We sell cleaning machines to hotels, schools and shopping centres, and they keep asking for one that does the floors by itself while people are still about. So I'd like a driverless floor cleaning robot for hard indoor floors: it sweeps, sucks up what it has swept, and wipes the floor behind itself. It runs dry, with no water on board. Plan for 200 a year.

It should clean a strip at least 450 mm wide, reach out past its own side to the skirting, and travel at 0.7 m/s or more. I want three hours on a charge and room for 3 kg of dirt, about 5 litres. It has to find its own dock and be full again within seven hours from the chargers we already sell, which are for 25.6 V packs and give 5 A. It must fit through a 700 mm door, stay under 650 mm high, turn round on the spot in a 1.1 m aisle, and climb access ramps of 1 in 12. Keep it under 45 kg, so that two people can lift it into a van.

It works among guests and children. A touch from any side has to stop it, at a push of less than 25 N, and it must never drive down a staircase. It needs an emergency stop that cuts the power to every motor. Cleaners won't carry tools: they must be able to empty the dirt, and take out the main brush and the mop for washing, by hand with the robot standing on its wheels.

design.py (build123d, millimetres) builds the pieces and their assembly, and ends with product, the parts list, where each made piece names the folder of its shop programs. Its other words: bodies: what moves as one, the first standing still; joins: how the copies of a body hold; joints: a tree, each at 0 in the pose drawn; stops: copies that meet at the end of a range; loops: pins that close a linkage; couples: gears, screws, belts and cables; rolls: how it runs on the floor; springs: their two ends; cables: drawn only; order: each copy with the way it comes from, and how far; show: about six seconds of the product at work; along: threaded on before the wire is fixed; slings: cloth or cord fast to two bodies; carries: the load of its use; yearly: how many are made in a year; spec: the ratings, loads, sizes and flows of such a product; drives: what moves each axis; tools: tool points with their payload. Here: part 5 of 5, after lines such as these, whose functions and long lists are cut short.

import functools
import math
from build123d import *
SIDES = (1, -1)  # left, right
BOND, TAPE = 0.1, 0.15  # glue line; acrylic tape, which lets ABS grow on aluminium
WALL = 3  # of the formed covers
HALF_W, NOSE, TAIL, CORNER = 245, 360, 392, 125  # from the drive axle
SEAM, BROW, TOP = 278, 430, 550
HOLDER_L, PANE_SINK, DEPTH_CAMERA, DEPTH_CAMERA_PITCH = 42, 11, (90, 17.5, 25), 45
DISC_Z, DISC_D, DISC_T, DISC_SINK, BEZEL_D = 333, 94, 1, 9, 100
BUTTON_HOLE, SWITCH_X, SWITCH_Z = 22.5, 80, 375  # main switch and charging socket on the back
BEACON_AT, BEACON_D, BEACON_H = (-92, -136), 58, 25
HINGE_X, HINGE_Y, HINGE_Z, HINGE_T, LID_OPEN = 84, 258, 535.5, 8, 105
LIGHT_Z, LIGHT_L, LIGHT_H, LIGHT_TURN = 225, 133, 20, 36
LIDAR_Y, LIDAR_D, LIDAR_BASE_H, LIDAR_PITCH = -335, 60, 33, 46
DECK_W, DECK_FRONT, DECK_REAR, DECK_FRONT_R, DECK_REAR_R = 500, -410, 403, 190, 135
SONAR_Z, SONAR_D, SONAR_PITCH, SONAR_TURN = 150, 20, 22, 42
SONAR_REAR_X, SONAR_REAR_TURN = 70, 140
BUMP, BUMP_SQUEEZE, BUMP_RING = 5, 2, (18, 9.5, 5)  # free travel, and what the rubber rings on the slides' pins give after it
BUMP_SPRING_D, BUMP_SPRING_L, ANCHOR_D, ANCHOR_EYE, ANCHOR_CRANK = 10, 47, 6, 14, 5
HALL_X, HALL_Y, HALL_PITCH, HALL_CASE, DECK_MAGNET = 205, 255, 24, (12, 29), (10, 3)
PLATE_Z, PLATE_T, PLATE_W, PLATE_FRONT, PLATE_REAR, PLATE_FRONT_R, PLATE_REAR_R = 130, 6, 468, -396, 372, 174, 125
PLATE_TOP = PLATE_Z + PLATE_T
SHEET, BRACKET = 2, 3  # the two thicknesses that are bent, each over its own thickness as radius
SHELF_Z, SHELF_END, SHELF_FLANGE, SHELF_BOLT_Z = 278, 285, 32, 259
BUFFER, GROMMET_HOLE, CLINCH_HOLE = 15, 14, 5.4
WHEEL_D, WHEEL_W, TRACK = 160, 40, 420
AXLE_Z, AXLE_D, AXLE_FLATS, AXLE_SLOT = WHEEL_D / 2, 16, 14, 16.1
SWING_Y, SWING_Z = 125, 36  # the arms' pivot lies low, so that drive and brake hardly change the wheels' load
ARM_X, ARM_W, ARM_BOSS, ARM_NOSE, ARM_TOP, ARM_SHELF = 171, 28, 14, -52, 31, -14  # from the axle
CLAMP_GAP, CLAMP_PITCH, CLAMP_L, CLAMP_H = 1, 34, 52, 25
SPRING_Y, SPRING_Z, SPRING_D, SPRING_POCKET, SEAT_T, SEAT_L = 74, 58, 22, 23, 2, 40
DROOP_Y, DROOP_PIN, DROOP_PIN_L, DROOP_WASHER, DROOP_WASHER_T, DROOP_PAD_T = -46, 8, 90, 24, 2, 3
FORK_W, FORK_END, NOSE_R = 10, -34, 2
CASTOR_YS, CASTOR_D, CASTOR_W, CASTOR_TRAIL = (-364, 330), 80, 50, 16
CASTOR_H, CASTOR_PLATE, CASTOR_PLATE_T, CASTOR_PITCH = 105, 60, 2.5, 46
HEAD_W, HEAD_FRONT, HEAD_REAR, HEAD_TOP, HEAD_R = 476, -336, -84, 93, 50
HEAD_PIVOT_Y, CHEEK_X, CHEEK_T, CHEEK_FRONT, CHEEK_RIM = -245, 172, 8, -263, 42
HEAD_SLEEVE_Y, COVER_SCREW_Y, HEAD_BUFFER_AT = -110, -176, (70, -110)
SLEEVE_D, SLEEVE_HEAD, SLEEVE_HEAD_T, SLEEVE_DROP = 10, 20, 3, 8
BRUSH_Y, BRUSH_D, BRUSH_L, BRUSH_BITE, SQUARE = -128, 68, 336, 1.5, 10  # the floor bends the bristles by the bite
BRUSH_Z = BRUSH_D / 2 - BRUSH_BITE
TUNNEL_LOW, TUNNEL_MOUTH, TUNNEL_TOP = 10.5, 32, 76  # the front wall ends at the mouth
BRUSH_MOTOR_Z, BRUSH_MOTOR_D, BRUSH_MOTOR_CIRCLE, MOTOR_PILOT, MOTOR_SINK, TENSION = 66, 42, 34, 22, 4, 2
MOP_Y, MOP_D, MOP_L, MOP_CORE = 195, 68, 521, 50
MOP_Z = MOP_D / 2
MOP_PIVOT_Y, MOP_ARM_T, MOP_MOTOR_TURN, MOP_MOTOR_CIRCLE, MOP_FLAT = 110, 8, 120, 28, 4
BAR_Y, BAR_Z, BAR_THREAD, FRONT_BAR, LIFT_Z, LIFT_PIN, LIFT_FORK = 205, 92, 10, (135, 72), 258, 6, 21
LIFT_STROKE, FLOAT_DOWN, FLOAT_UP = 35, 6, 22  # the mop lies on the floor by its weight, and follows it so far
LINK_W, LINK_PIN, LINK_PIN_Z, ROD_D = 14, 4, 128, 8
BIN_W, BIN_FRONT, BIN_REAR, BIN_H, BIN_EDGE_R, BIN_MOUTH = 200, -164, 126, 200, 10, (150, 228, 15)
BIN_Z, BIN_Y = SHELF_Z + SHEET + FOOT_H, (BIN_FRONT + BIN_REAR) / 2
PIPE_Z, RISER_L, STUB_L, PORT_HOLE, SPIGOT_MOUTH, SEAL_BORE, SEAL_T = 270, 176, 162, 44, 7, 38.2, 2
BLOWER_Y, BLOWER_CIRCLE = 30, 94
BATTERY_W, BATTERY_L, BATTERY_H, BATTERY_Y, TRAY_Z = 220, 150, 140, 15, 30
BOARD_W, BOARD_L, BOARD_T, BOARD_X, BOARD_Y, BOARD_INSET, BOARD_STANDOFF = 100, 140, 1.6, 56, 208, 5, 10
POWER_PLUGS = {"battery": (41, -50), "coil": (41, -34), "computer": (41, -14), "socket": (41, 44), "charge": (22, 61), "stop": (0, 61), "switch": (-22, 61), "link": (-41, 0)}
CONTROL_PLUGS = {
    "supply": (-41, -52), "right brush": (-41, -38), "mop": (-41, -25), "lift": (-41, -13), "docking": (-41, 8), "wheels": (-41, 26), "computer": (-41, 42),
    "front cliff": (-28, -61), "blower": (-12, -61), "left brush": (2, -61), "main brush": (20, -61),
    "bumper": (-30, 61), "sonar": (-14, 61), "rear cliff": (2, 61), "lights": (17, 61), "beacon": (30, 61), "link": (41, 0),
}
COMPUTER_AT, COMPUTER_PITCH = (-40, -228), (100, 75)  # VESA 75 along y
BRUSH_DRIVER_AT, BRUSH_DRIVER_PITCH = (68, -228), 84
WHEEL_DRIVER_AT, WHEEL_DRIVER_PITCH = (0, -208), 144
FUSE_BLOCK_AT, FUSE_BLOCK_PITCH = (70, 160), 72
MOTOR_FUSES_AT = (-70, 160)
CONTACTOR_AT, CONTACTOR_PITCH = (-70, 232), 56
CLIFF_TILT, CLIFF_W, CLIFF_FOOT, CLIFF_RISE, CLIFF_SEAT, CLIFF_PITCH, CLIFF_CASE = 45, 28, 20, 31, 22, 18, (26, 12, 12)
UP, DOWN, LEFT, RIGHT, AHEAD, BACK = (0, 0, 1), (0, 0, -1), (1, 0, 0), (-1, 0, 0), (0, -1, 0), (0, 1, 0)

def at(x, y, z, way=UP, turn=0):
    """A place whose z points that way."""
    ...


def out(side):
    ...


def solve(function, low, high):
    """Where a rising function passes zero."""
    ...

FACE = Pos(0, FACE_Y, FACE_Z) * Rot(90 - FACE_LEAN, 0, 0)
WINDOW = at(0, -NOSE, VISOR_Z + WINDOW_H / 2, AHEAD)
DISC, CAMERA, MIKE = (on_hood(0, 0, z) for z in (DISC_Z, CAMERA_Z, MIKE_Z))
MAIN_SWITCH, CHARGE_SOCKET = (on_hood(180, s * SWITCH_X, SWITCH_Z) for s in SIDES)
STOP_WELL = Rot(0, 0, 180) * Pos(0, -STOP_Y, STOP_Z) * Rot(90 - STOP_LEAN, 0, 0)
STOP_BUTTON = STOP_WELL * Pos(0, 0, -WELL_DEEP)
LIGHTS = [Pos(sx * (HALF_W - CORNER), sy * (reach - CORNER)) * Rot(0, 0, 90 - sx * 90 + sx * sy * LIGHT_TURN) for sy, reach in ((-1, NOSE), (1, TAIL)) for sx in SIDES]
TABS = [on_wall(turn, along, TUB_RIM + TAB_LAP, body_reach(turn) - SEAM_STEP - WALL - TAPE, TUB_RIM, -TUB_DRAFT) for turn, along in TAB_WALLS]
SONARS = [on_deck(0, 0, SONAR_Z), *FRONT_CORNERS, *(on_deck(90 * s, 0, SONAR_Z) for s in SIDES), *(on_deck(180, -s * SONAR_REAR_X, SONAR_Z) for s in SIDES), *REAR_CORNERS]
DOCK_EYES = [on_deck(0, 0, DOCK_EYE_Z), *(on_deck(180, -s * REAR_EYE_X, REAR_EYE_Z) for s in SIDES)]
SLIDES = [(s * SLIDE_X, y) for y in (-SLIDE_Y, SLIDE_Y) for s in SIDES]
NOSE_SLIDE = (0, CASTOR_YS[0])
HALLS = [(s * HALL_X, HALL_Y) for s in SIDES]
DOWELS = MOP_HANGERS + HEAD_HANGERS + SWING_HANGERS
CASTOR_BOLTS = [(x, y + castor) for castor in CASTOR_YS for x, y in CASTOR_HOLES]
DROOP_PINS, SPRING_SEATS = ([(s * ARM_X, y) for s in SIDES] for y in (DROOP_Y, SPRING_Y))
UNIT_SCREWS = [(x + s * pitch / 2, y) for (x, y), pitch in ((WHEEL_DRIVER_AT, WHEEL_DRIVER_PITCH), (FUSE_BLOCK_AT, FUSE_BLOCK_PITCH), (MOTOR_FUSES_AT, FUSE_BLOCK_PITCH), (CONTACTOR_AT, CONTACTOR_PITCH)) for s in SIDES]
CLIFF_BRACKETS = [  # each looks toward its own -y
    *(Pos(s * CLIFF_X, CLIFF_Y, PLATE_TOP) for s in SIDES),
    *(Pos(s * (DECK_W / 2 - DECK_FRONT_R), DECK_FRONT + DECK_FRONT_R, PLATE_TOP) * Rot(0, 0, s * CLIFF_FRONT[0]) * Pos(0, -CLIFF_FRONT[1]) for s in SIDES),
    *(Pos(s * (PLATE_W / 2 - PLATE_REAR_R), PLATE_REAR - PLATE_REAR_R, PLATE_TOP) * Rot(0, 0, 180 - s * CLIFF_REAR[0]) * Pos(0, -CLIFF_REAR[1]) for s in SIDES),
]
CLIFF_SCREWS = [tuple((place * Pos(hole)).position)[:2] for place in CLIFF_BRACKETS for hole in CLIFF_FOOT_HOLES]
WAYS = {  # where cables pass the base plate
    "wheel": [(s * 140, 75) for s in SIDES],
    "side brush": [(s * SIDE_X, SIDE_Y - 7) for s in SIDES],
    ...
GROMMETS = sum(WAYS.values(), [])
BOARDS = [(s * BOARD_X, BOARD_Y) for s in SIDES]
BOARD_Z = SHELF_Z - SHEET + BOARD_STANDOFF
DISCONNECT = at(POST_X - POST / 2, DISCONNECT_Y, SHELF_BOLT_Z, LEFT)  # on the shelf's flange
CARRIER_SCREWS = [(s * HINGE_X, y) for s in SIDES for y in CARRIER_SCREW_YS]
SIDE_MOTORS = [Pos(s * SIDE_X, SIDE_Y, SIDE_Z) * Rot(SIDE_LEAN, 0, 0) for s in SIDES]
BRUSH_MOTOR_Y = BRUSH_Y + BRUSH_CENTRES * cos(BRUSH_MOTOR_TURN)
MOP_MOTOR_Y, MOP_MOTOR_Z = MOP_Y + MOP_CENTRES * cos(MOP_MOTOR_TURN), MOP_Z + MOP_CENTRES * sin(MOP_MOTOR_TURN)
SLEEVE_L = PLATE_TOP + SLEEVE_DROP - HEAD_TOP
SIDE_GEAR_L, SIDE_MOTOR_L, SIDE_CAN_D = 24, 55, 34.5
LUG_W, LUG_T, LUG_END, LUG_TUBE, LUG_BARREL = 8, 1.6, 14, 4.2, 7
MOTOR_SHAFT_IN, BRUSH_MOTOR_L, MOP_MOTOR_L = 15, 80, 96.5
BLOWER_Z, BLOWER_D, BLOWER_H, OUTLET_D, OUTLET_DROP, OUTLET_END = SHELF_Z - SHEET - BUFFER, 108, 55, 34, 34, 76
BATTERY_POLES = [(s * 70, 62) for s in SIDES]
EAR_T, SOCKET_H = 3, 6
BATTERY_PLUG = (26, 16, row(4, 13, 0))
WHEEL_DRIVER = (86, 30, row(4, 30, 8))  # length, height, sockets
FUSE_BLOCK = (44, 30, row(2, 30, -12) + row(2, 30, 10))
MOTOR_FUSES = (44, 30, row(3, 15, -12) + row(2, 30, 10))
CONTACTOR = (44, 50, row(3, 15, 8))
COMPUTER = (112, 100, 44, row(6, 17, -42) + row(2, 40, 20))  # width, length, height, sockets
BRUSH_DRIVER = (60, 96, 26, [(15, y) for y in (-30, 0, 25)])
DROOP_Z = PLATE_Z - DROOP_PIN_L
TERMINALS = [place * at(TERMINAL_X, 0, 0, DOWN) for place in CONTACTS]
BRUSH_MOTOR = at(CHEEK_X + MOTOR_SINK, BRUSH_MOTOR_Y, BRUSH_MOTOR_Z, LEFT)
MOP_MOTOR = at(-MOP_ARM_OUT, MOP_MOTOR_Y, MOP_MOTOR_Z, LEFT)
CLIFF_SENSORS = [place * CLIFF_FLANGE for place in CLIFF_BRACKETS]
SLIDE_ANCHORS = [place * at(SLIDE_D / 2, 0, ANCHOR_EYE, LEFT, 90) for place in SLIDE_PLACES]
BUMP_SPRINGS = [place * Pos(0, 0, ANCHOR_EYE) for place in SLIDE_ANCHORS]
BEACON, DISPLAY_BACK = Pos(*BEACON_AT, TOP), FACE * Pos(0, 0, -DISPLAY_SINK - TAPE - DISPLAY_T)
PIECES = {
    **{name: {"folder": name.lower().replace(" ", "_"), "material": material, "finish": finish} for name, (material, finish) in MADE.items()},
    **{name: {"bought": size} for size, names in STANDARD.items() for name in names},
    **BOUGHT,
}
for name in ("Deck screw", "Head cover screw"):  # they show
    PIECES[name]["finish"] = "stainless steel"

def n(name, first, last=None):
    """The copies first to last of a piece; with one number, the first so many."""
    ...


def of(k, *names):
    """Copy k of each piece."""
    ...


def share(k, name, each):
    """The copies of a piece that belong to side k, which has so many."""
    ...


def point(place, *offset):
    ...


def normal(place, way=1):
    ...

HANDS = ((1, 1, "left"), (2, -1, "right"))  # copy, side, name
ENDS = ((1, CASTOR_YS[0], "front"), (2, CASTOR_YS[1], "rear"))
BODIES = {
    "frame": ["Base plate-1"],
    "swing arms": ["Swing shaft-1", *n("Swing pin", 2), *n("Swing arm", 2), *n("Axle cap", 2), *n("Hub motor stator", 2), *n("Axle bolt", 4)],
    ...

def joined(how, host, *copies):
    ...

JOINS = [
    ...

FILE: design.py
    *[[dowel, host, "press"] for dowel, host in zip(n("Hanger dowel", len(DOWELS)), n("Hanger", 4) + n("Swing hanger", 2))],
    *[of(k, "Swing pin", "Swing arm") + ["press"] for k, _, _ in HANDS],
    *joined("press", "Swing shaft-1", *n("Swing pin", 2)),
    *joined("press", "Lift actuator rod-1", "Link pin-1"),
    # The bushes are sold oversize for their H7 seats, and drawn as pressed in
    *[of(k, "Swing bush", "Swing hanger") + ["press"] for k, _, _ in HANDS],
    *[[f"Bush-{k}", f"{host}-1", "press"] for k, host in enumerate(("Mop arm", "Mop motor arm", "Drive cheek", "Idle cheek"), 1)],
    *joined("glue", "Mop arm-1", "Mop bearing outer ring-1"),
    *joined("glue", "Mop motor arm-1", "Mop bearing outer ring-2"),
    *joined("glue", "Belt guard-1", "Mop pad-1"),  # the hook tape is stuck on, and the pad peels off it
    *joined("glue", "Bearing cup-1", *n("Bearing outer ring", 2)),
    *joined("press", "Drive stub-1", *n("Bearing inner ring", 2)),
    *joined("glue", "Idler block-1", "Bearing outer ring-3"),
    *[of(k, "Motor cap", "Side motor") + ["glue"] for k, _, _ in HANDS],
    *[join for k, _, _ in HANDS for join in joined("glue", f"Mop core-{k}", *share(k, "Mop hub", 2))],
    *[of(k, "Mop sleeve", "Mop core") + ["press"] for k, _, _ in HANDS],
    *[of(k, "Mop cap", "Mop sleeve") + ["glue"] for k, _, _ in HANDS],
    *[[f"Mop magnet-{k}", f"Mop hub-{2 * k}", "glue"] for k, _, _ in HANDS],
    *joined("magnet", "Mop shaft-1", *n("Mop magnet", 2)),
]


def hinge(name, on, moves, place, axis, **more):
    return {"name": name, "type": "hinge", "on": on, "moves": moves, "at": list(place), "axis": list(axis), **more}


def slide(name, on, moves, place, axis, **more):
    return {**hinge(name, on, moves, place, axis, **more), "type": "slide"}


def swung(pivot, y, z, turn):
    """Where a point lies, once it is turned about a pivot (y, z) that runs along x."""
    return (Pos(0, *pivot) * Rot(turn, 0, 0) * Pos(0, y - pivot[0], z - pivot[1])).position


def mop_turn(lift):
    return solve(lambda turn: LIFT_Z - BAR_Z - (swung((MOP_PIVOT_Y, AXLE_Z), BAR_Y, BAR_Z, turn) - Vector(0, BAR_Y, LIFT_Z)).length - lift, -10, 30)


SWING = (SWING_Y, SWING_Z)
# The wheels rise 4 mm to their buffers, which leaves the rubber 6 mm before a tyre meets the deck.
WHEEL_BUMP = solve(lambda turn: swung(SWING, -BUFFER / 2, AXLE_Z + ARM_TOP, -turn).Z - PLATE_Z + BUFFER, 0, 10)
# They drop 26 mm, and still bear 100 N each while the castors bridge the foot of an 8 degree ramp.
WHEEL_DROOP = solve(lambda turn: DROOP_Z + DROOP_WASHER_T + DROOP_PAD_T + NOSE_R - swung(SWING, ARM_NOSE + NOSE_R, AXLE_Z + CLAMP_GAP / 2 + NOSE_R, turn).Z, 0, 30)
HEAD_FLOAT = 8.5  # degrees
HEAD_DROP = solve(lambda turn: PLATE_TOP - swung((HEAD_PIVOT_Y, AXLE_Z), HEAD_SLEEVE_Y + SLEEVE_HEAD / 2, HEAD_TOP + SLEEVE_L, -turn).Z, 0, 10)
# The deck floats 5 mm every way about its nose, and then meets its rubber rings. It trips after 1.5 mm, at about 16 N, where the field
# over a sensor has tilted by 12 degrees, whatever the gap; the controller takes its zero at each start, and stops if a sensor is silent.
# Near anything that lidar, depth camera or ultrasonic sensors see, and whenever it backs or turns on the spot, no part of the deck
# moves faster than 0.15 m/s: the robot then stands 4 mm after the trip.
BUMP_TURN = math.degrees(BUMP / math.dist(SLIDES[-1], NOSE_SLIDE))

JOINTS = [
    hinge("suspension", "frame", "swing arms", (0, *SWING), RIGHT, range=[-WHEEL_DROOP, WHEEL_BUMP]),
    *[hinge(f"{hand} wheel", "swing arms", f"{hand} wheel", (s * TRACK / 2, 0, AXLE_Z), LEFT) for _, s, hand in HANDS],
    *[hinge(f"{end} swivel", "frame", f"{end} castor", (0, y, CASTOR_H), UP) for _, y, end in ENDS],
    *[hinge(f"{end} castor wheel", f"{end} castor", f"{end} castor wheel", (0, y + CASTOR_TRAIL, CASTOR_D / 2), LEFT) for _, y, end in ENDS],
    hinge("head float", "frame", "head", (0, HEAD_PIVOT_Y, AXLE_Z), LEFT, range=[-HEAD_DROP, HEAD_FLOAT], holds_by="load"),
    hinge("main brush", "head", "main brush", (0, BRUSH_Y, BRUSH_Z), RIGHT),
    hinge("brush motor", "head", "brush motor shaft", point(BRUSH_MOTOR), RIGHT),
    *[hinge(f"{hand} side brush", "head", f"{hand} side brush", point(SIDE_MOTORS[k - 1]), normal(SIDE_MOTORS[k - 1], -s)) for k, s, hand in HANDS],
    hinge("mop lift", "frame", "mop frame", (0, MOP_PIVOT_Y, AXLE_Z), LEFT, range=[mop_turn(-FLOAT_DOWN), mop_turn(LIFT_STROKE)], holds_by="load"),
    hinge("mop roller", "mop frame", "mop roller", (0, MOP_Y, MOP_Z), RIGHT),
    hinge("mop motor", "mop frame", "mop motor shaft", point(MOP_MOTOR), RIGHT),
    hinge("actuator swing", "frame", "actuator", (0, BAR_Y, LIFT_Z), LEFT),
    slide("actuator stroke", "actuator", "actuator rod", (0, BAR_Y, LINK_PIN_Z), UP, range=[0, LIFT_STROKE]),
    slide("mop float", "actuator rod", "lift link", (0, BAR_Y, LINK_PIN_Z), UP, range=[-FLOAT_DOWN, FLOAT_UP], holds_by="load"),
    {**slide("bumper", "frame", "bumper", (*NOSE_SLIDE, PLATE_TOP), BACK), "type": "turn-slide", "about": list(UP), "range": {"slide": [-BUMP, BUMP], "turn": [-BUMP_TURN, BUMP_TURN]}},
    hinge("lid", "frame", "lid", (0, HINGE_Y, HINGE_Z), RIGHT, range=[0, LID_OPEN]),
    slide("bin", "frame", "bin", (0, BIN_Y, BIN_Z), UP, range=[0, TOP - PIPE_Z], comes_out=True, holds_by="hand", after={"lid": LID_OPEN}),
    slide("stop button", "frame", "stop button head", point(STOP_BUTTON), normal(STOP_BUTTON, -1), range=[0, 5]),
]


def stop(joint, value, *copies):
    return {"joint": joint, "at": value, "between": list(copies)}


STOPS = [
    stop("suspension", WHEEL_BUMP, "Swing arm-1", "Bump stop rubber-1"),
    stop("suspension", -WHEEL_DROOP, "Swing arm-1", "Droop pad-1"),
    stop("head float", -HEAD_DROP, "Stop sleeve-1", "Base plate-1"),
    stop("head float", HEAD_FLOAT, "Head cover-1", "Bump stop rubber-3"),
    *[stop("mop float", end, "Lift link-1", "Link pin-1") for end in (-FLOAT_DOWN, FLOAT_UP)],
    *[stop("bumper.slide", s * BUMP, "Bumper ring-3", "Base plate-1") for s in SIDES],  # the same rings end its turn
    stop("bin", 0, "Bin-1", "Bin foot-1"),
    stop("lid", 0, "Lid carrier-1", "Top frame-1"),
    stop("lid", LID_OPEN, "Lid hinge-1", "Top frame-1"),
]

SPRINGS = [
    *[{"copy": f"Wheel spring-{k}", "from": ["swing arms", [x, y, SPRING_Z]], "to": ["frame", [x, y, PLATE_Z - SEAT_T]]} for k, (x, y) in enumerate(SPRING_SEATS, 1)],
    *[{"copy": f"Bumper spring-{k}", "from": ["bumper", point(place)], "to": ["frame", point(place, 0, 0, BUMP_SPRING_L)]} for k, place in enumerate(BUMP_SPRINGS, 1)],
]

DRIVES = [
    *[{"joint": f"{hand} wheel", "by": of(k, "Hub motor stator", "Hub motor rotor"), "rated": 4, "peak": 10, "speed": 570, "brake": True} for k, _, hand in HANDS],
    *[{"joint": f"{hand} side brush", "by": of(k, "Side motor", "Side motor shaft"), "rated": 0.6, "peak": 1.5, "speed": 840} for k, _, hand in HANDS],
    {"joint": "main brush", "by": of(1, "Brush motor", "Brush motor shaft"), "rated": 0.6, "peak": 1.5, "speed": 7200},
    {"joint": "mop roller", "by": of(1, "Mop motor", "Mop motor shaft"), "rated": 0.95, "peak": 2.4, "speed": 1080},
    {"joint": "actuator stroke", "by": of(1, "Lift actuator", "Lift actuator rod"), "rated": 150, "peak": 200, "speed": 8, "brake": True},
]


def put(copies, way=UP, travel=40, **more):
    return {"put": [copies] if isinstance(copies, str) else list(copies), "from": list(way), "travel": travel, **more}


def first(*copies):
    return {"put": list(copies)}


def group(name, *steps):
    return {"group": name, "steps": list(steps)}


def by_side(name, each=1, way=1, travel=40, before=0):
    """The left copies from the left and the right ones from the right, or (way -1) both from the middle."""
    return [put(n(name, before + each * (k - 1) + 1, before + each * k), out(s * way), travel) for k, s, _ in HANDS]


def along(copies, place, way=1, travel=40):
    return put(copies, normal(place, way), travel)


def bearing(k):
    return of(k, "Bearing inner ring", "Bearing outer ring")


def hanger_steps(k, way):
    return [group(f"hanger {k}", first(f"Hanger-{k}"), put(f"Hanger dowel-{k}", UP, 15)), put(f"@hanger {k}", way, 10)]


def wheel_steps(k, s, hand):
    return [
        group(f"{hand} wheel", first(f"Swing arm-{k}"), put(of(k, "Hub motor stator", "Hub motor rotor", "Tyre"), DOWN, 120), put(f"Axle cap-{k}", DOWN, 20), put(share(k, "Axle bolt", 2), DOWN)),
        put(f"@{hand} wheel", out(s), 60), put(f"Swing pin-{k}", DOWN, 50),
        group(f"{hand} hanger", first(f"Swing hanger-{k}"), put(f"Hanger dowel-{k + 4}", UP, 15), put(f"Swing bush-{k}", out(-s), 15)), put(f"@{hand} hanger", out(s), 30), put(f"Wheel spring-{k}", UP, 20),
    ]


def mop_arm_steps(k, s, arm):
    return [
        put(f"Spacer ring-{k + 1}", out(s), 270),
        group(f"mop arm {k}", first(arm), put(f"Bush-{k}", out(s), 10), put(of(k, "Mop bearing inner ring", "Mop bearing outer ring"), out(s), 10)), put(f"@mop arm {k}", out(s), 270),
    ]


def roller_steps(k, s):
    return [
        group(f"roller {k}", first(f"Mop core-{k}"), put(f"Mop sleeve-{k}", out(s), 250), put(f"Mop hub-{2 * k - 1}", out(-s), 20), put(f"Mop hub-{2 * k}", out(s), 40), put(f"Mop magnet-{k}", out(s), 30), put(f"Mop cap-{k}", out(s), 10)),
        put(f"@roller {k}", out(s), 250),
    ]


def side_brush_steps(k):
    place = SIDE_MOTORS[k - 1]
    return [
        put(f"Side bracket-{k}", AHEAD), put(share(k, "Side bracket screw", 2), normal(place * at(0, 0, 0, AHEAD)), 20),
        along(of(k, "Side motor", "Side motor shaft"), place, 1, 60), along(share(k, "Side motor screw", 4), place, -1, 15), along(f"Motor cap-{k}", place, 1, 30),
        along(f"Brush hub-{k}", place, -1, 20), put(f"Hub set screw-{k}", normal(place * at(0, 0, 0, BACK)), 10),
    ]


MOP = group(
    "mop",
    first("Mop shaft-1"), put("Large pulley-2", LEFT, 280), put("Large pulley screw-2", BACK, 20), *mop_arm_steps(2, -1, "Mop motor arm-1"),
    put(of(1, "Mop motor", "Mop motor shaft"), RIGHT, 35), put(n("Mop motor washer", 4), LEFT, 10), put(n("Mop motor screw", 4), LEFT, 20), put("Mop motor pulley-1", LEFT, 25), put("Mop pulley screw-1", BACK, 12),
    {"put": ["Mop belt-1"], "in_place": "threaded"},  # the endless belt slides on together with its pulleys
    put("Mop bar-2", LEFT, 20), put("Mop bar screw-4", RIGHT, 20), put("Belt guard-1", LEFT, 280),
    group("lift", first(*of(1, "Lift actuator", "Lift actuator rod")), put("Lift link-1", DOWN, 30), put("Link pin-1", LEFT, 20)),
    put("@lift", UP, 30), put("Mop bar-1", LEFT, 30), put("Mop bar screw-3", RIGHT, 20),
    *mop_arm_steps(1, 1, "Mop arm-1"), put(n("Mop bar screw", 2), LEFT, 20),
    *hanger_steps(1, LEFT), *hanger_steps(2, RIGHT), put("Mop pivot screw-1", LEFT, 80), put("Pivot washer-1", RIGHT, 20), put("Pivot nut-1", RIGHT, 20),
)

DRIVE_AXLE = group("drive axle", first("Swing shaft-1"), *[step for k, s, hand in HANDS for step in wheel_steps(k, s, hand)])

HEAD = group(
    "head",
    first("Tunnel-1"), put("Spigot-1"), put(n("Lower spigot screw", 2), DOWN, 70),
    *[step for k, lip, way in ((1, "Front lip-1", AHEAD), (2, "Lip-1", BACK)) for step in (put(lip, way, 10), put(f"Lip strip-{k}", way, 10), put(share(k, "Lip screw", 4), way, 10))],
    put("Drive cheek-1", LEFT, 20), put("Idle cheek-1", RIGHT, 20), *by_side("Cheek screw", 3, travel=20), *by_side("Bush", way=-1, travel=10, before=2),
    group("brush drive", first("Bearing cup-1"), put(bearing(1), LEFT, 20), put(bearing(2), LEFT, 20), put("Drive stub-1", RIGHT, 50)),
    put("@brush drive", LEFT, 40), put(n("Cup screw", 3), LEFT, 20),
    put(of(1, "Brush motor", "Brush motor shaft"), RIGHT, 40), put(n("Brush motor washer", 4), LEFT, 10), put(n("Brush motor screw", 4), LEFT, 20),
    put("Spacer ring-1", LEFT, 30), put("Large pulley-1", LEFT, 30), put("Large pulley screw-1", BACK, 20),
    put("Brush motor pulley-1", LEFT, 30), put("Brush pulley screw-1", BACK, 10),
    {"put": ["Brush belt-1"], "in_place": "threaded"},  # the endless belt slides on together with its pulleys
    put("Brush guard-1", LEFT, 35), put(n("Guard screw", 2), LEFT, 35),
    *hanger_steps(3, RIGHT), *hanger_steps(4, LEFT), *by_side("Head pivot screw"), *by_side("Pivot washer", 1, -1, 20, before=1), *by_side("Pivot nut", 1, -1, 20, before=1),
    *side_brush_steps(1), *side_brush_steps(2),
    put("Head cover-1", UP, 130), put(n("Head cover screw", 2)),
    *[step for k, _, _ in HANDS for step in (along(of(k, *names), SIDE_MOTORS[k - 1], -1, 30) for names in (("Side brush", "Side brush bristles"), ["Side brush washer"], ["Side brush screw"]))],
    put(["Hose-1", *n("Hose cuff", 2)], UP, 30), put("Hose clip-1", UP, 170),
)

SHELF = group(
    "shelf",
    first("Shelf-1"), put(n("Board standoff", 8), DOWN, 15), put("Spigot-2", DOWN, 10), put(n("Upper spigot screw", 2)), put("Port gasket-1", DOWN, 10),
    put(n("Pipe seal", 2) + n("Bin guide", 6), UP, 10), put(n("Guide screw", 12), DOWN, 10), put(n("Bin foot", 6), UP, 10),
    put("Battery plug-1", LEFT, 10), put(n("Battery plug screw", 2), LEFT, 20), put(n("Battery plug nut", 2), RIGHT, 15),
    group("blower", first("Blower-1"), put("Muffler-1", LEFT, 30), *[put(of(k, "Blower mount stud", "Blower mount rubber", "Blower mount nut"), UP, 20) for k in (1, 2, 3)]),
    put("@blower", DOWN, 60), put(n("Blower screw", 3)),
    put(of(1, "Computer", "Brush driver")), put(n("Shelf unit screw", 6), DOWN, 20),
    put(of(1, "Power board", "Control board")), put(n("Board screw", 8)), put(n("Cover pillar", 2), UP, 10), put(n("Pillar screw", 2), DOWN, 15),
)

LIDAR_UNIT = group(
    "lidar",
    first("Lidar bracket-1"), put(of(1, "Lidar base", "Lidar window")), put(n("Lidar screw", 4), DOWN, 15),
    group("pedestal", first("Lidar pedestal-1"), put(n("Pedestal insert", 2), DOWN, 15)),
    put("@pedestal", UP, 80), put(n("Lidar screw", 5, 6), DOWN, 15), put("Lidar cap-1"),
)

HOOD = group(
    "hood",
    first("Hood-1"),
    group("top frame", first("Top frame-1"), put(n("Hinge block", 2), DOWN, 10), put(n("Hinge block screw", 4)),
          put(n("Lid hinge", 2), DOWN, 30), *by_side("Hinge pin", way=-1, travel=25), put("Lid carrier-1", UP, 10), put(n("Carrier screw", len(CARRIER_SCREWS)), UP, 15)),
    put("@top frame", DOWN, 280),
    along("Display frame-1", FACE, 1, 30),
    group("depth camera", first("Camera holder-1"), put("Camera pane-1", AHEAD, 20), put("Depth camera-1", BACK), put(n("Depth camera screw", 2), DOWN, 10)),
    put("@depth camera", BACK, 50), along("Visor-1", FACE, 1, 60), along(n("Eye bar", 2), FACE, 1, 15), {"put": ["Display-1"], "path": [[0, 70, 0], [0, 0, -250]]},
    group("speaker", first("Speaker bezel-1"), along("Speaker disc-1", DISC, 1, 20), along("Speaker-1", DISC, -1, 10)),
    along("@speaker", DISC, -1, 20), {"put": of(1, "Camera", "Microphone"), "path": [[0, 60, 0], [0, 0, -160]]}, along("Microphone bezel-1", MIKE, 1, 10), *by_side("Vent pad", way=-1, travel=10),
    along("Stop button well-1", STOP_WELL, 1, 50), along(of(1, "Stop button", "Stop button head"), STOP_BUTTON, 1, 60),
    along("Stop button nut-1", STOP_BUTTON, -1, 35), along("Stop button contacts-1", STOP_BUTTON, -1, 10),
    along(of(1, "Main switch", "Charge socket"), MAIN_SWITCH, 1, 40), along(of(1, "Main switch nut", "Charge socket nut"), MAIN_SWITCH, -1, 35),
)

BIN = group(
    "bin",
    first("Bin-1"), put(of(1, "Riser pipe", "Filter pipe"), DOWN, 180), put(n("Rivet nut", 2), UP, 15),
    put(of(1, "Filter", "Filter seal"), UP, 80),
    group("bin lid", first("Bin lid-1"), put("Bin gasket-1", DOWN, 10), put("Bin handle-1", UP, 10), put("Bin baffle-1", DOWN, 10), put(n("Handle screw", 2), DOWN, 20)),
    put("@bin lid", UP, 80), put(n("Thumb screw", 2), UP, 30),
)

ORDER = [
    first("Base plate-1"), put(n("Grommet", len(GROMMETS)), UP, 10), put(n("Tub standoff", 4), UP, 15),
    *[put(of(k, "Bump stop stud", "Bump stop rubber"), DOWN, 15) for k in range(1, 5)],
    *[step for k, place in enumerate(CLIFF_SENSORS, 1) for step in (
        group(f"cliff sensor {k}", first(f"Cliff bracket-{k}"), along(f"Cliff sensor-{k}", place, 1, 10), along(share(k, "Cliff sensor screw", 2), place, -1, 10)),
        put(f"@cliff sensor {k}", UP, 10),
    )],
    put(n("Cliff bracket screw", len(CLIFF_SCREWS)), UP, 15),
    put(n("Contact block", 2), DOWN, 10), put(n("Contact block screw", 4), DOWN, 30),
    *[step for k, _, hand in HANDS for step in (
        group(f"{hand} contact", first(f"Charge contact-{k}"), put(f"Terminal screw-{k}", BACK, 15), *[put(copy, AHEAD, 15) for copy in of(k, "Charge lug", "Terminal spring washer", "Terminal nut")]),
        put(f"@{hand} contact", BACK, 15),
    )],
    put(n("Contact bolt", 4), BACK), put(n("Contact nut", 4), AHEAD, 15),
    put(n("Castor riser", 2), DOWN, 10), *[put(of(k, "Castor plate", "Castor fork", "Castor wheel"), DOWN, 10) for k, _, _ in ENDS], put(n("Castor bolt", 8), UP, 50),
    *[{"put": [f"Castor nut-{k}" for k, (x, _) in enumerate(CASTOR_BOLTS, 1) if s * x > 0], "path": [[0, 0, -7], [s * 15, 0, 0], [0, 0, -90]]} for s in SIDES],
    put(n("Post", 4), UP, 10), put(n("Post screw", 4), DOWN, 20),
    put(n("Spring seat", 2), DOWN, 10), put(n("Spring seat screw", 2), UP, 20),
    *[step for k, place in enumerate(SLIDE_ANCHORS, 1) for step in (group(f"slide {k}", first(f"Bumper slide-{k}"), put(f"Bumper ring-{k}", DOWN, 10), along(f"Spring anchor-{k}", place, 1, 10)), put(f"@slide {k}", UP, 15))],
    put("Bumper slide-5", UP, 15), put(n("Slide washer", 4), DOWN, 10), put(n("Slide screw", 4), DOWN, 15),
    put(n("Spring post", 4), UP, 10), put(n("Bumper spring", 4), UP, 30), put(n("Bumper switch", 2), UP, 10), put(n("Switch screw", 4), UP, 35),
    MOP, put("@mop", DOWN, 260), put(n("Hanger screw", 4), UP, 20),
    put("Battery tray-1", DOWN, 10), put(n("Tray screw", 4), DOWN, 15),
    DRIVE_AXLE, put("@drive axle", DOWN, 160), put(n("Swing hanger screw", 4), UP, 25),
    *[step for k, _, hand in HANDS for step in (
        group(f"{hand} droop pin", first(f"Droop pin-{k}"), put(f"Droop washer-{k}", UP, 110), put(f"Droop pad-{k}", UP, 110)),
        put(f"@{hand} droop pin", DOWN, 110), put(f"Droop nut-{k}", UP, 15),
    )],
    HEAD, put("@head", DOWN, 160), put(n("Hanger screw", 5, 8), UP, 20), put(n("Stop sleeve", 2), UP, 60), put(n("Sleeve screw", 2), UP, 70),
    put("Battery-1", UP, 120), group("strap", first("Battery strap-1"), put("Battery pad-1", DOWN, 45)), put("@strap", UP, 50), put(n("Strap washer", 2), UP, 10), put(n("Strap screw", 2), UP, 15),
    put(of(1, "Wheel driver", "Fuse block", "Motor fuse block", "Contactor"), UP, 10), put(n("Unit screw", len(UNIT_SCREWS)), UP, 15),
    group("lift bracket", first("Lift bracket-1"), put(n("Clinch nut", 2), DOWN, 30)), put("@lift bracket", UP, 30), put("Lift pin-1", LEFT), put("Lift pin nut-1", RIGHT, 15),
    group("deck", first("Deck-1"), put(n("Deck magnet", 2), DOWN, 10),
          *[along(f"{name}-{k}", place, -1, 10) for name, places in (("Docking sensor", DOCK_EYES), ("Ultrasonic sensor", SONARS)) for k, place in enumerate(places, 1)]),
    put("@deck", UP, 500), put(n("Deck screw", 5), UP, 20),
    LIDAR_UNIT, put("@lidar", UP, 50), put(n("Lidar bracket screw", 2), UP, 15),
    put("Hose clip-2", UP, 30), SHELF, put("@shelf", UP, 360),
    *by_side("Shelf bolt", 2), *by_side("Shelf nut", 2, -1, 15), put(n("Lift bracket screw", 2), UP, 15),
    put("Board cover-1", UP, 100), put(n("Pillar screw", 3, 4), UP, 15),
    group("tub", first("Tub-1"), *[along(f"Seam tab-{k}", place, -1, 10) for k, place in enumerate(TABS, 1)],
          *[put(f"{name}-{k}", normal(place * at(0, 0, 0, RIGHT)), 20) for k, place in enumerate(LIGHTS, 1) for name in ("Light lens", "LED strip")]),
    put("@tub", UP, 380), put(n("Tub washer", 4), UP, 10), put(n("Tub screw", 4), UP, 15),
    BIN, put("@bin", UP, 280),
    HOOD, put("@hood", UP, 280), put(n("Hood screw", 4), UP, 20),
    group("lid", first("Lid-1"), put(n("Grip", 2), DOWN, 15), put("Beacon-1", UP, 20), put("Beacon nut-1", DOWN, 15)), put("@lid", UP, 30),
    # What is washed or cleared goes in last, by hand, with the robot standing
    put("Main brush-1", RIGHT, 440), group("idler", first("Idler block-1"), put(bearing(3), LEFT, 10)), put("@idler", RIGHT, 90), put("Idler screw-1", RIGHT, 80),
    put("Mop pad-1", DOWN, 20), *[step for k, s, _ in HANDS for step in roller_steps(k, s)],
]


def cable(d, *corners, finish="black rubber"):
    """A cable along straight runs with round bends. A corner is a point on the frame, or (body, point)."""
    bodies = [c[0] if isinstance(c[0], str) else "frame" for c in corners]
    points = [Vector(*(c[1] if isinstance(c[0], str) else c)) for c in corners]
    runs = [b - a for a, b in zip(points, points[1:])]
    room = [run.length / (1.05 if k in (0, len(runs) - 1) else 2.1) for k, run in enumerate(runs)]
    through = [(bodies[0], points[0], runs[0])]
    for k in range(1, len(runs)):
        ease = min(4 * d, room[k - 1], room[k])
        through += [(bodies[k], points[k] + run.normalized() * way * ease, run) for way, run in ((-1, runs[k - 1]), (1, runs[k]))]
    through.append((bodies[-1], points[-1], runs[-1]))
    return {"d": d, "finish": finish, "through": [[body, [round(v, 2) for v in p], [round(v, 3) for v in way.normalized()]] for body, p, way in through]}


def pair(d, *corners):
    """Plus and minus as two single cores, side by side."""
    apart = lambda k, s: Vector(s * (d / 2 + 0.1), 0, s * (d / 2 + 0.1) * (0 < k < len(corners) - 1))
    return [cable(d, *[tuple(Vector(c) + apart(k, s)) for k, c in enumerate(corners)], finish=finish) for s, finish in zip(SIDES, (RED, "black rubber"))]


def tops(place, z, places):
    return [(place[0] + x, place[1] + y, z) for x, y in places]


def over(socket, z):
    """From a socket straight up, or down, to a height."""
    return [socket, (*socket[:2], z)]


def onto(socket, z):
    return over(socket, z)[::-1]


def down_flank(plug, x, z, high=316):
    """From a board's plug over the shelf's side, and down to a height."""
    return [*over(plug, high), (x, plug[1], high), (x, plug[1], z)]


def down_back(plug, y, z, high=316):
    return [*over(plug, high), (plug[0], y, high), (plug[0], y, z)]


def on(body, *points):
    return [(body, p) for p in points]


def to_cliff_sensor(k, side):
    """Along its bracket, and into the sensor's end."""
    return [point(CLIFF_BRACKETS[k], side * 24, 30, 17), *(point(CLIFF_SENSORS[k], side * x, 0, CLIFF_CASE[2] / 2) for x in (24, CLIFF_CASE[0] / 2))]


def to_lug(way, lug):
    """From a grommet round the contact's block, and into the lug's barrel."""
    x, y, z = point(lug, LUG_END + 18, 0, LUG_TUBE / 2)
    return [(*way, z - 6), (x, way[1] + 18, z), (x, y, z), point(lug, LUG_END, 0, LUG_TUBE / 2)]


def sonar_end(k, side):
    """Sensor k's socket at the end that lies toward that side as it faces the front."""
    return point(SONARS[k], side * (SONAR_PITCH + SONAR_D + 3) / 2, 0, -WALL - 4)


PLUG_Z, RED = BOARD_Z + BOARD_T + 7, "red rubber"

POWER, CONTROL = (dict(zip(plugs, tops(board_at, PLUG_Z, plugs.values()))) for board_at, plugs in zip(BOARDS, (POWER_PLUGS, CONTROL_PLUGS)))
PLUS, MINUS = tops((0, BATTERY_Y), TRAY_Z + SHEET + BATTERY_H + 8, BATTERY_POLES)
PLUG_POLES = [point(DISCONNECT, x, y, BATTERY_PLUG[1] + SOCKET_H) for x, y in BATTERY_PLUG[2]]  # plus and minus in, minus and plus out
FUSE_MINUS, FUSE_PLUS, FUSE_MOTORS, FUSE_LOGIC = tops(FUSE_BLOCK_AT, PLATE_TOP + FUSE_BLOCK[1] + SOCKET_H, FUSE_BLOCK[2])
TO_WHEELS, TO_BLOWER, TO_BRUSH, TO_CONTROL, MOTOR_FUSES_IN = tops(MOTOR_FUSES_AT, PLATE_TOP + MOTOR_FUSES[1] + SOCKET_H, MOTOR_FUSES[2])
COIL, CONTACTOR_OUT, CONTACTOR_IN = tops(CONTACTOR_AT, PLATE_TOP + CONTACTOR[1] + SOCKET_H, CONTACTOR[2])
RIGHT_WHEEL, WHEEL_SUPPLY, WHEEL_CAN, LEFT_WHEEL = tops(WHEEL_DRIVER_AT, PLATE_TOP + WHEEL_DRIVER[1] + SOCKET_H, WHEEL_DRIVER[2])
BRUSH_OUT, BRUSH_SUPPLY, BRUSH_SPEED = tops(BRUSH_DRIVER_AT, SHELF_Z + BRUSH_DRIVER[2] + SOCKET_H, BRUSH_DRIVER[3])
LIDAR_PORT, *HOOD_PORTS, COMPUTER_CAN, COMPUTER_SUPPLY = tops(COMPUTER_AT, SHELF_Z + COMPUTER[2] + SOCKET_H, COMPUTER[3])
HOOD_UNITS = [  # their backs
    point(DISPLAY_BACK, -30, 10, 0), point(WINDOW, -30, 0, -HOLDER_L), point(CAMERA, 0, 0, -WALL - 12),
    point(MIKE, 0, 0, -WALL - 6), point(DISC, 0, 16, -DISC_SINK - DISC_T - 2 * BOND - 31),
]
LIGHT_ENDS = [point(place, CORNER - 7, 0, LIGHT_Z) for place in LIGHTS]
LOW, SIDE_LANE, REAR_LANE = 153, DECK_W / 2 - 8, 304  # the height under the deck, and runs along the deck's wall and behind the shelf

# Rails
#   Battery, 25.6 V 40 A, 6 mm2: battery with BMS -> battery plug, which a hand reaches through the lid -> fuse block.
#   Motors, 25.6 V 35 A, 6 mm2: fuse block -> two-pole contactor -> motor fuse block, with a self-resetting breaker for each of the four branches.
#     The contactor's coil is fed from the power board through both NC contacts of the stop button.
#     Wheel driver (2 x 15 A peak, 4 mm2) -> hub motors: phases, encoder and brake in one 6 mm cable through each axle.
#     Brush driver (8 A, set to the motor's 4 A) -> main brush motor with its Hall sensors. Speed and enable go to it from the control board, tacho and
#       alarm come back: a brush that is slow or stalled for 2 s is turned off, and the robot ends its round and calls for help.
#     Blower (6 A), with its own driver: speed goes to it and tacho comes back. A blocked hose or filter unloads it, and its rise in speed is reported.
#     Control board, four reversing bridges of 3.6 A peak -> two side brushes, mop motor, lift actuator with its end switches.
#       The right brush's socket has its poles crossed, so that the two brushes turn opposite ways and both sweep inward.
#       Each bridge has a shunt, which sets its limit and which the controller reads: it turns a stalled motor off.
#   Logic, 25.6 V 3 A: fuse block -> power board -> main switch -> control board, which switches corner lights, beacon and the contactor's coil.
#     12 V 3 A, stepped down on the power board: computer, which feeds lidar, cameras, microphone, speaker and display.
#     5 V 1 A, stepped down on the control board: its controller, ultrasonic bus, three docking receivers, six cliff sensors,
#       and through 3.3 V the two bumper sensors on their I2C bus. Their lead ends in a JST PH plug, the 5 V sensors' leads in JST XH.
#       The ultrasonic bus (RS-485) has a TVS array at its socket.
#   Charge, 29.6 V 5 A: contacts or socket -> a blocking diode each and a fuse on the power board -> fuse block, ahead of the main switch.
#     So a flat or switched-off robot charges, and the contacts are dead off the dock. A divider tells the controller that it is docked.
#     The robot finds the dock with its front receiver, turns round, and steers back onto the contacts by the two rear ones.
#   CAN joins control board, wheel driver and computer.
# The leads to the hood have loops that let it rise off the posts.
# Battery, motor rail, wheel feed and the charge contacts' leads are single cores; each other cable carries both poles and is drawn as one sheath, without its plugs
CABLES = [
    cable(6, *over(PLUS, 196), (152, PLUG_POLES[0][1], 196), (152, *PLUG_POLES[0][1:]), PLUG_POLES[0], finish=RED),
    cable(6, *over(MINUS, 196), (MINUS[0], 110, 196), (110, 110, 196), (152, PLUG_POLES[1][1], 196), (152, *PLUG_POLES[1][1:]), PLUG_POLES[1]),
    *[cable(6, pole, (152, *pole[1:]), (152, pole[1], z), *onto(socket, z), finish=finish) for pole, socket, z, finish in zip(PLUG_POLES[2:], (FUSE_MINUS, FUSE_PLUS), (212, 196), ("black rubber", RED))],
    *pair(5.5, *over(FUSE_MOTORS, 222), (FUSE_MOTORS[0], CONTACTOR_IN[1], 222), *onto(CONTACTOR_IN, 222)),
    *pair(5.5, *over(CONTACTOR_OUT, 220), *onto(MOTOR_FUSES_IN, 220)),
    cable(5, *down_flank(POWER["battery"], 142, 205), *onto(FUSE_LOGIC, 205), finish=RED),
    *pair(4.5, *over(TO_WHEELS, 222), (-143, TO_WHEELS[1], 222), (-143, WHEEL_SUPPLY[1], 222), *onto(WHEEL_SUPPLY, 222)),
    cable(5, *over(TO_BRUSH, 230), (143, TO_BRUSH[1] - 20, 230), (143, BRUSH_SUPPLY[1], 230), (143, BRUSH_SUPPLY[1], 335), *onto(BRUSH_SUPPLY, 335), finish=RED),
    cable(4, *down_flank(CONTROL["supply"], -152, 212), *onto(TO_CONTROL, 212), finish=RED),
    cable(4, *over(TO_BLOWER, 212), (-30, 134, 212), (0, 124, 197), (0, BLOWER_Y + 25, 197), finish=RED),
    cable(3, *down_flank(POWER["coil"], 142, 238), (95, 180, 238), (60, COIL[1], 238), *onto(COIL, 238)),
    cable(4, *over(POWER["stop"], 355), (POWER["stop"][0], 305, 355), (185, 305, 355), (185, 295, 445), *[point(STOP_BUTTON, 0, 0, z) for z in (-70, -47)]),
    cable(4, *over(POWER["switch"], 342), (POWER["switch"][0], 296, 342), (-190, 296, 342), (-190, 310, SWITCH_Z + 10), *[point(MAIN_SWITCH, 0, 0, z) for z in (-58, -32)]),
    cable(5, *over(POWER["socket"], 335), (195, POWER["socket"][1], 335), (195, 315, 335), (175, 330, SWITCH_Z + 10), *[point(CHARGE_SOCKET, 0, 0, z) for z in (-58, -28)]),
    *[cable(4, *over(POWER["charge"], 322), (*way, 322), *to_lug(way, lug), finish=finish) for way, lug, finish in zip(WAYS["charge"], TERMINALS, (RED, "black rubber"))],
    cable(4, *over(POWER["link"], 312), *onto(CONTROL["link"], 312)),
    cable(4, *over(POWER["computer"], 352), (142, POWER["computer"][1], 352), (142, COMPUTER_SUPPLY[1], 352), *onto(COMPUTER_SUPPLY, 352)),
    cable(4, *over(CONTROL["computer"], 352), (-142, CONTROL["computer"][1], 352), (-142, COMPUTER_CAN[1], 352), *onto(COMPUTER_CAN, 352)),
    cable(4, *down_flank(CONTROL["wheels"], -152, 232), (-152, WHEEL_CAN[1], 232), *onto(WHEEL_CAN, 232)),
    cable(4, *over(CONTROL["main brush"], 326), (150, CONTROL["main brush"][1], 326), (150, BRUSH_SPEED[1], 326), *onto(BRUSH_SPEED, 326)),
    cable(3, *down_flank(CONTROL["blower"], -138, 238, 324), (-138, BLOWER_Y, 238), (-BLOWER_D / 2, BLOWER_Y, 238)),
    *[cable(6, *over(socket, 194), (way[0], socket[1], 194), (*way, 194), *on("swing arms", (*way, AXLE_Z), (way[0] - s * 5, 0, AXLE_Z), (s * (ARM_X + ARM_W / 2), 0, AXLE_Z))) for s, socket, way in zip(SIDES, (LEFT_WHEEL, RIGHT_WHEEL), WAYS["wheel"])],
    *[cable(5, *over(BRUSH_OUT, 335), (128, BRUSH_OUT[1], 335), (128, BRUSH_OUT[1], 200), (*way, 200), (*way, 113), *on("head", (way[0], BRUSH_MOTOR_Y, 113), (way[0], BRUSH_MOTOR_Y, BRUSH_MOTOR_Z), point(BRUSH_MOTOR, 0, 0, -BRUSH_MOTOR_L))) for way in WAYS["brush"]],
    *[cable(4, *down_flank(CONTROL[f"{hand} brush"], s * 157, 204, 320), (s * 157, -235, 204), (s * 145, -250, LOW), (*way, LOW + 3), *on("head", point(place, 0, 0, SIDE_MOTOR_L + 20), point(place, 0, 0, SIDE_MOTOR_L))) for (_, s, hand), way, place in zip(HANDS, WAYS["side brush"], SIDE_MOTORS)],
    *[cable(4, *down_flank(CONTROL["mop"], way[0], 190), (*way, 190), (*way, MOP_MOTOR_Z - 10), *on("mop frame", (way[0], MOP_MOTOR_Y, MOP_MOTOR_Z), point(MOP_MOTOR, 0, 0, -MOP_MOTOR_L))) for way in WAYS["mop"]],
    cable(3, *down_flank(CONTROL["lift"], -140, 228), (-60, BAR_Y - 10, 228), *on("actuator", (-30, BAR_Y - 17, 228), (-10, BAR_Y - 17, 228))),
    *[cable(3, *down_flank(CONTROL["front cliff"], s * 147, 212, 328), (s * 147, -215, 212), (s * 105, -262, 212), (s * 105, -262, LOW), *to_cliff_sensor(k, side)) for k, (s, side) in enumerate((s, s * way) for way in (-1, 1) for s in SIDES)],
    *[cable(3, *down_back(CONTROL["rear cliff"], REAR_LANE, 162), *to_cliff_sensor(k, s)) for k, s in enumerate(SIDES, 4)],
    *[cable(3, *down_back(CONTROL["bumper"], REAR_LANE - 8, LOW), (x, y + 28, LOW), (x, y + HALL_CASE[0] / 2, LOW)) for x, y in HALLS],
    *[cable(2, *down_back(CONTROL["docking"], REAR_LANE + 4, 160, 336), *on("bumper", point(eye, 0, 12, -30), point(eye, 0, 0, -WALL - 3))) for eye in DOCK_EYES[1:]],
    cable(2, *over(CONTROL["docking"], 336), *down_flank((CONTROL["docking"][0], 190, 336), -160, 190, 336)[1:], (-160, -215, 190), (-60, -262, 190), (-60, -262, LOW),
          *on("bumper", (-60, -380, LOW), (-45, -402, 142), (-25, -404, 133), point(DOCK_EYES[0], 0, 4.5, -WALL - 2))),
    cable(4, *down_back(CONTROL["sonar"], REAR_LANE + 16, SONAR_Z + 8), *on("bumper", (-SONAR_REAR_X, 350, SONAR_Z), point(SONARS[6], 0, 0, -WALL - BOND - 7))),
    cable(3, *on("bumper", sonar_end(6, -1), sonar_end(5, 1))),
    *[cable(3, *on("bumper", sonar_end(k + 4, -s), (s * 140, 393, SONAR_Z), sonar_end(k + 6, s))) for k, s, _ in HANDS],
    *[cable(3, *on("bumper", sonar_end(k + 6, -s), (s * 232, 322, SONAR_Z), (s * SIDE_LANE, 270, SONAR_Z), sonar_end(k + 2, s))) for k, s, _ in HANDS],
    *[cable(3, *on("bumper", sonar_end(k + 2, -s), (s * SIDE_LANE, -230, SONAR_Z), (s * 222, -302, SONAR_Z), sonar_end(k, s))) for k, s, _ in HANDS],
    cable(3, *on("bumper", sonar_end(1, -1), (135, -385, SONAR_Z), (70, -402, SONAR_Z), sonar_end(0, 1))),
    *[cable(3, *down_back(CONTROL["lights"], REAR_LANE + 8, LIGHT_Z), (s * 150, REAR_LANE + 8, LIGHT_Z), LIGHT_ENDS[k + 1]) for k, s, _ in HANDS],
    *[cable(3, LIGHT_ENDS[k + 1], (s * 190, 300, LIGHT_Z - 8), (s * 190, -270, LIGHT_Z - 8), LIGHT_ENDS[k - 1]) for k, s, _ in HANDS],
    cable(3, *down_back(CONTROL["beacon"], REAR_LANE, 400, 350), (-40, 212, 437), *on("lid", (-40, 282, 492), (-40, 245, 487), (-40, 215, 505), (-40, 200, 530), (-40, -90, 524), *onto((*BEACON_AT, TOP - 13), 524))),
    cable(5, *over(LIDAR_PORT, 350), (-128, LIDAR_PORT[1], 350), (-128, LIDAR_PORT[1], 196), (0, LIDAR_PORT[1], 196), (0, LIDAR_Y + LIDAR_D / 2, 196)),
    *[cable(3.5, *over(port, 365), (lane, port[1], 365), (lane, -130, 365), (lane, -130, 410), (lane, y + 35, 410), (x, y + 35, z), (x, y, z)) for lane, port, (x, y, z) in zip(range(165, 190, 5), HOOD_PORTS, HOOD_UNITS)],
]

product = {
    "name": "Commercial floor cleaning robot",
    "yearly": 200,
    "pieces": PIECES,
    "bodies": BODIES,
    "joins": JOINS,
    "joints": JOINTS,
    "stops": STOPS,
    "loops": [{"between": ["lift link", "mop frame"], "at": [0, BAR_Y, BAR_Z], "axis": list(LEFT)}],
    "couples": [
        {"follows": "brush motor", "drive": "main brush", "between": ["Brush motor pulley-1", "Large pulley-1"], "belt": "Brush belt-1"},
        {"follows": "mop motor", "drive": "mop roller", "between": ["Mop motor pulley-1", "Large pulley-2"], "belt": "Mop belt-1"},
    ],
    "rolls": {"along": list(AHEAD), "wheels": [[f"{hand} wheel", f"Tyre-{k}"] for k, _, hand in HANDS] + [[f"{end} castor wheel", f"Castor wheel-{k}"] for k, _, end in ENDS]},
    "slings": [["Hose-1", "frame", "head"]],
    "springs": SPRINGS,
    "drives": DRIVES,
    "tools": [{"on": "Bin-1", "at": [0, BIN_Y, BIN_Z + BIN_H / 3], "payload_kg": 3}],
    "cables": CABLES,
    "order": ORDER,
    "show": [
        {"move": {"actuator stroke": LIFT_STROKE, "mop float": -FLOAT_DOWN}, "seconds": 0.8},
        {"light": True, "move": {"roll": 150, "left side brush": 200, "right side brush": 200, "main brush": 360}, "seconds": 1, "steady": True},
        {"move": {"actuator stroke": 0, "mop float": 0, "roll": 300, "left side brush": 500, "right side brush": 500, "main brush": 1080}, "seconds": 1, "steady": True},
        {"move": {"roll": 800, "left side brush": 1440, "right side brush": 1440, "main brush": 3240, "mop roller": 1080}, "seconds": 3, "steady": True},
        {"move": {"lid": LID_OPEN}, "seconds": 1},
    ],
    "carries": [{"on": ["Bin-1"], "newtons": 30}],
    "spec": {
        "grams": 37000,
        "volts": 25.6,
        "run_hours": 3,
        "flows": [{"of": "air", "in": [0, BRUSH_Y, TUNNEL_TOP + 10], "out": [OUTLET_END - 6, BLOWER_Y, BLOWER_Z - OUTLET_DROP], "bore": 25}],
    },
}
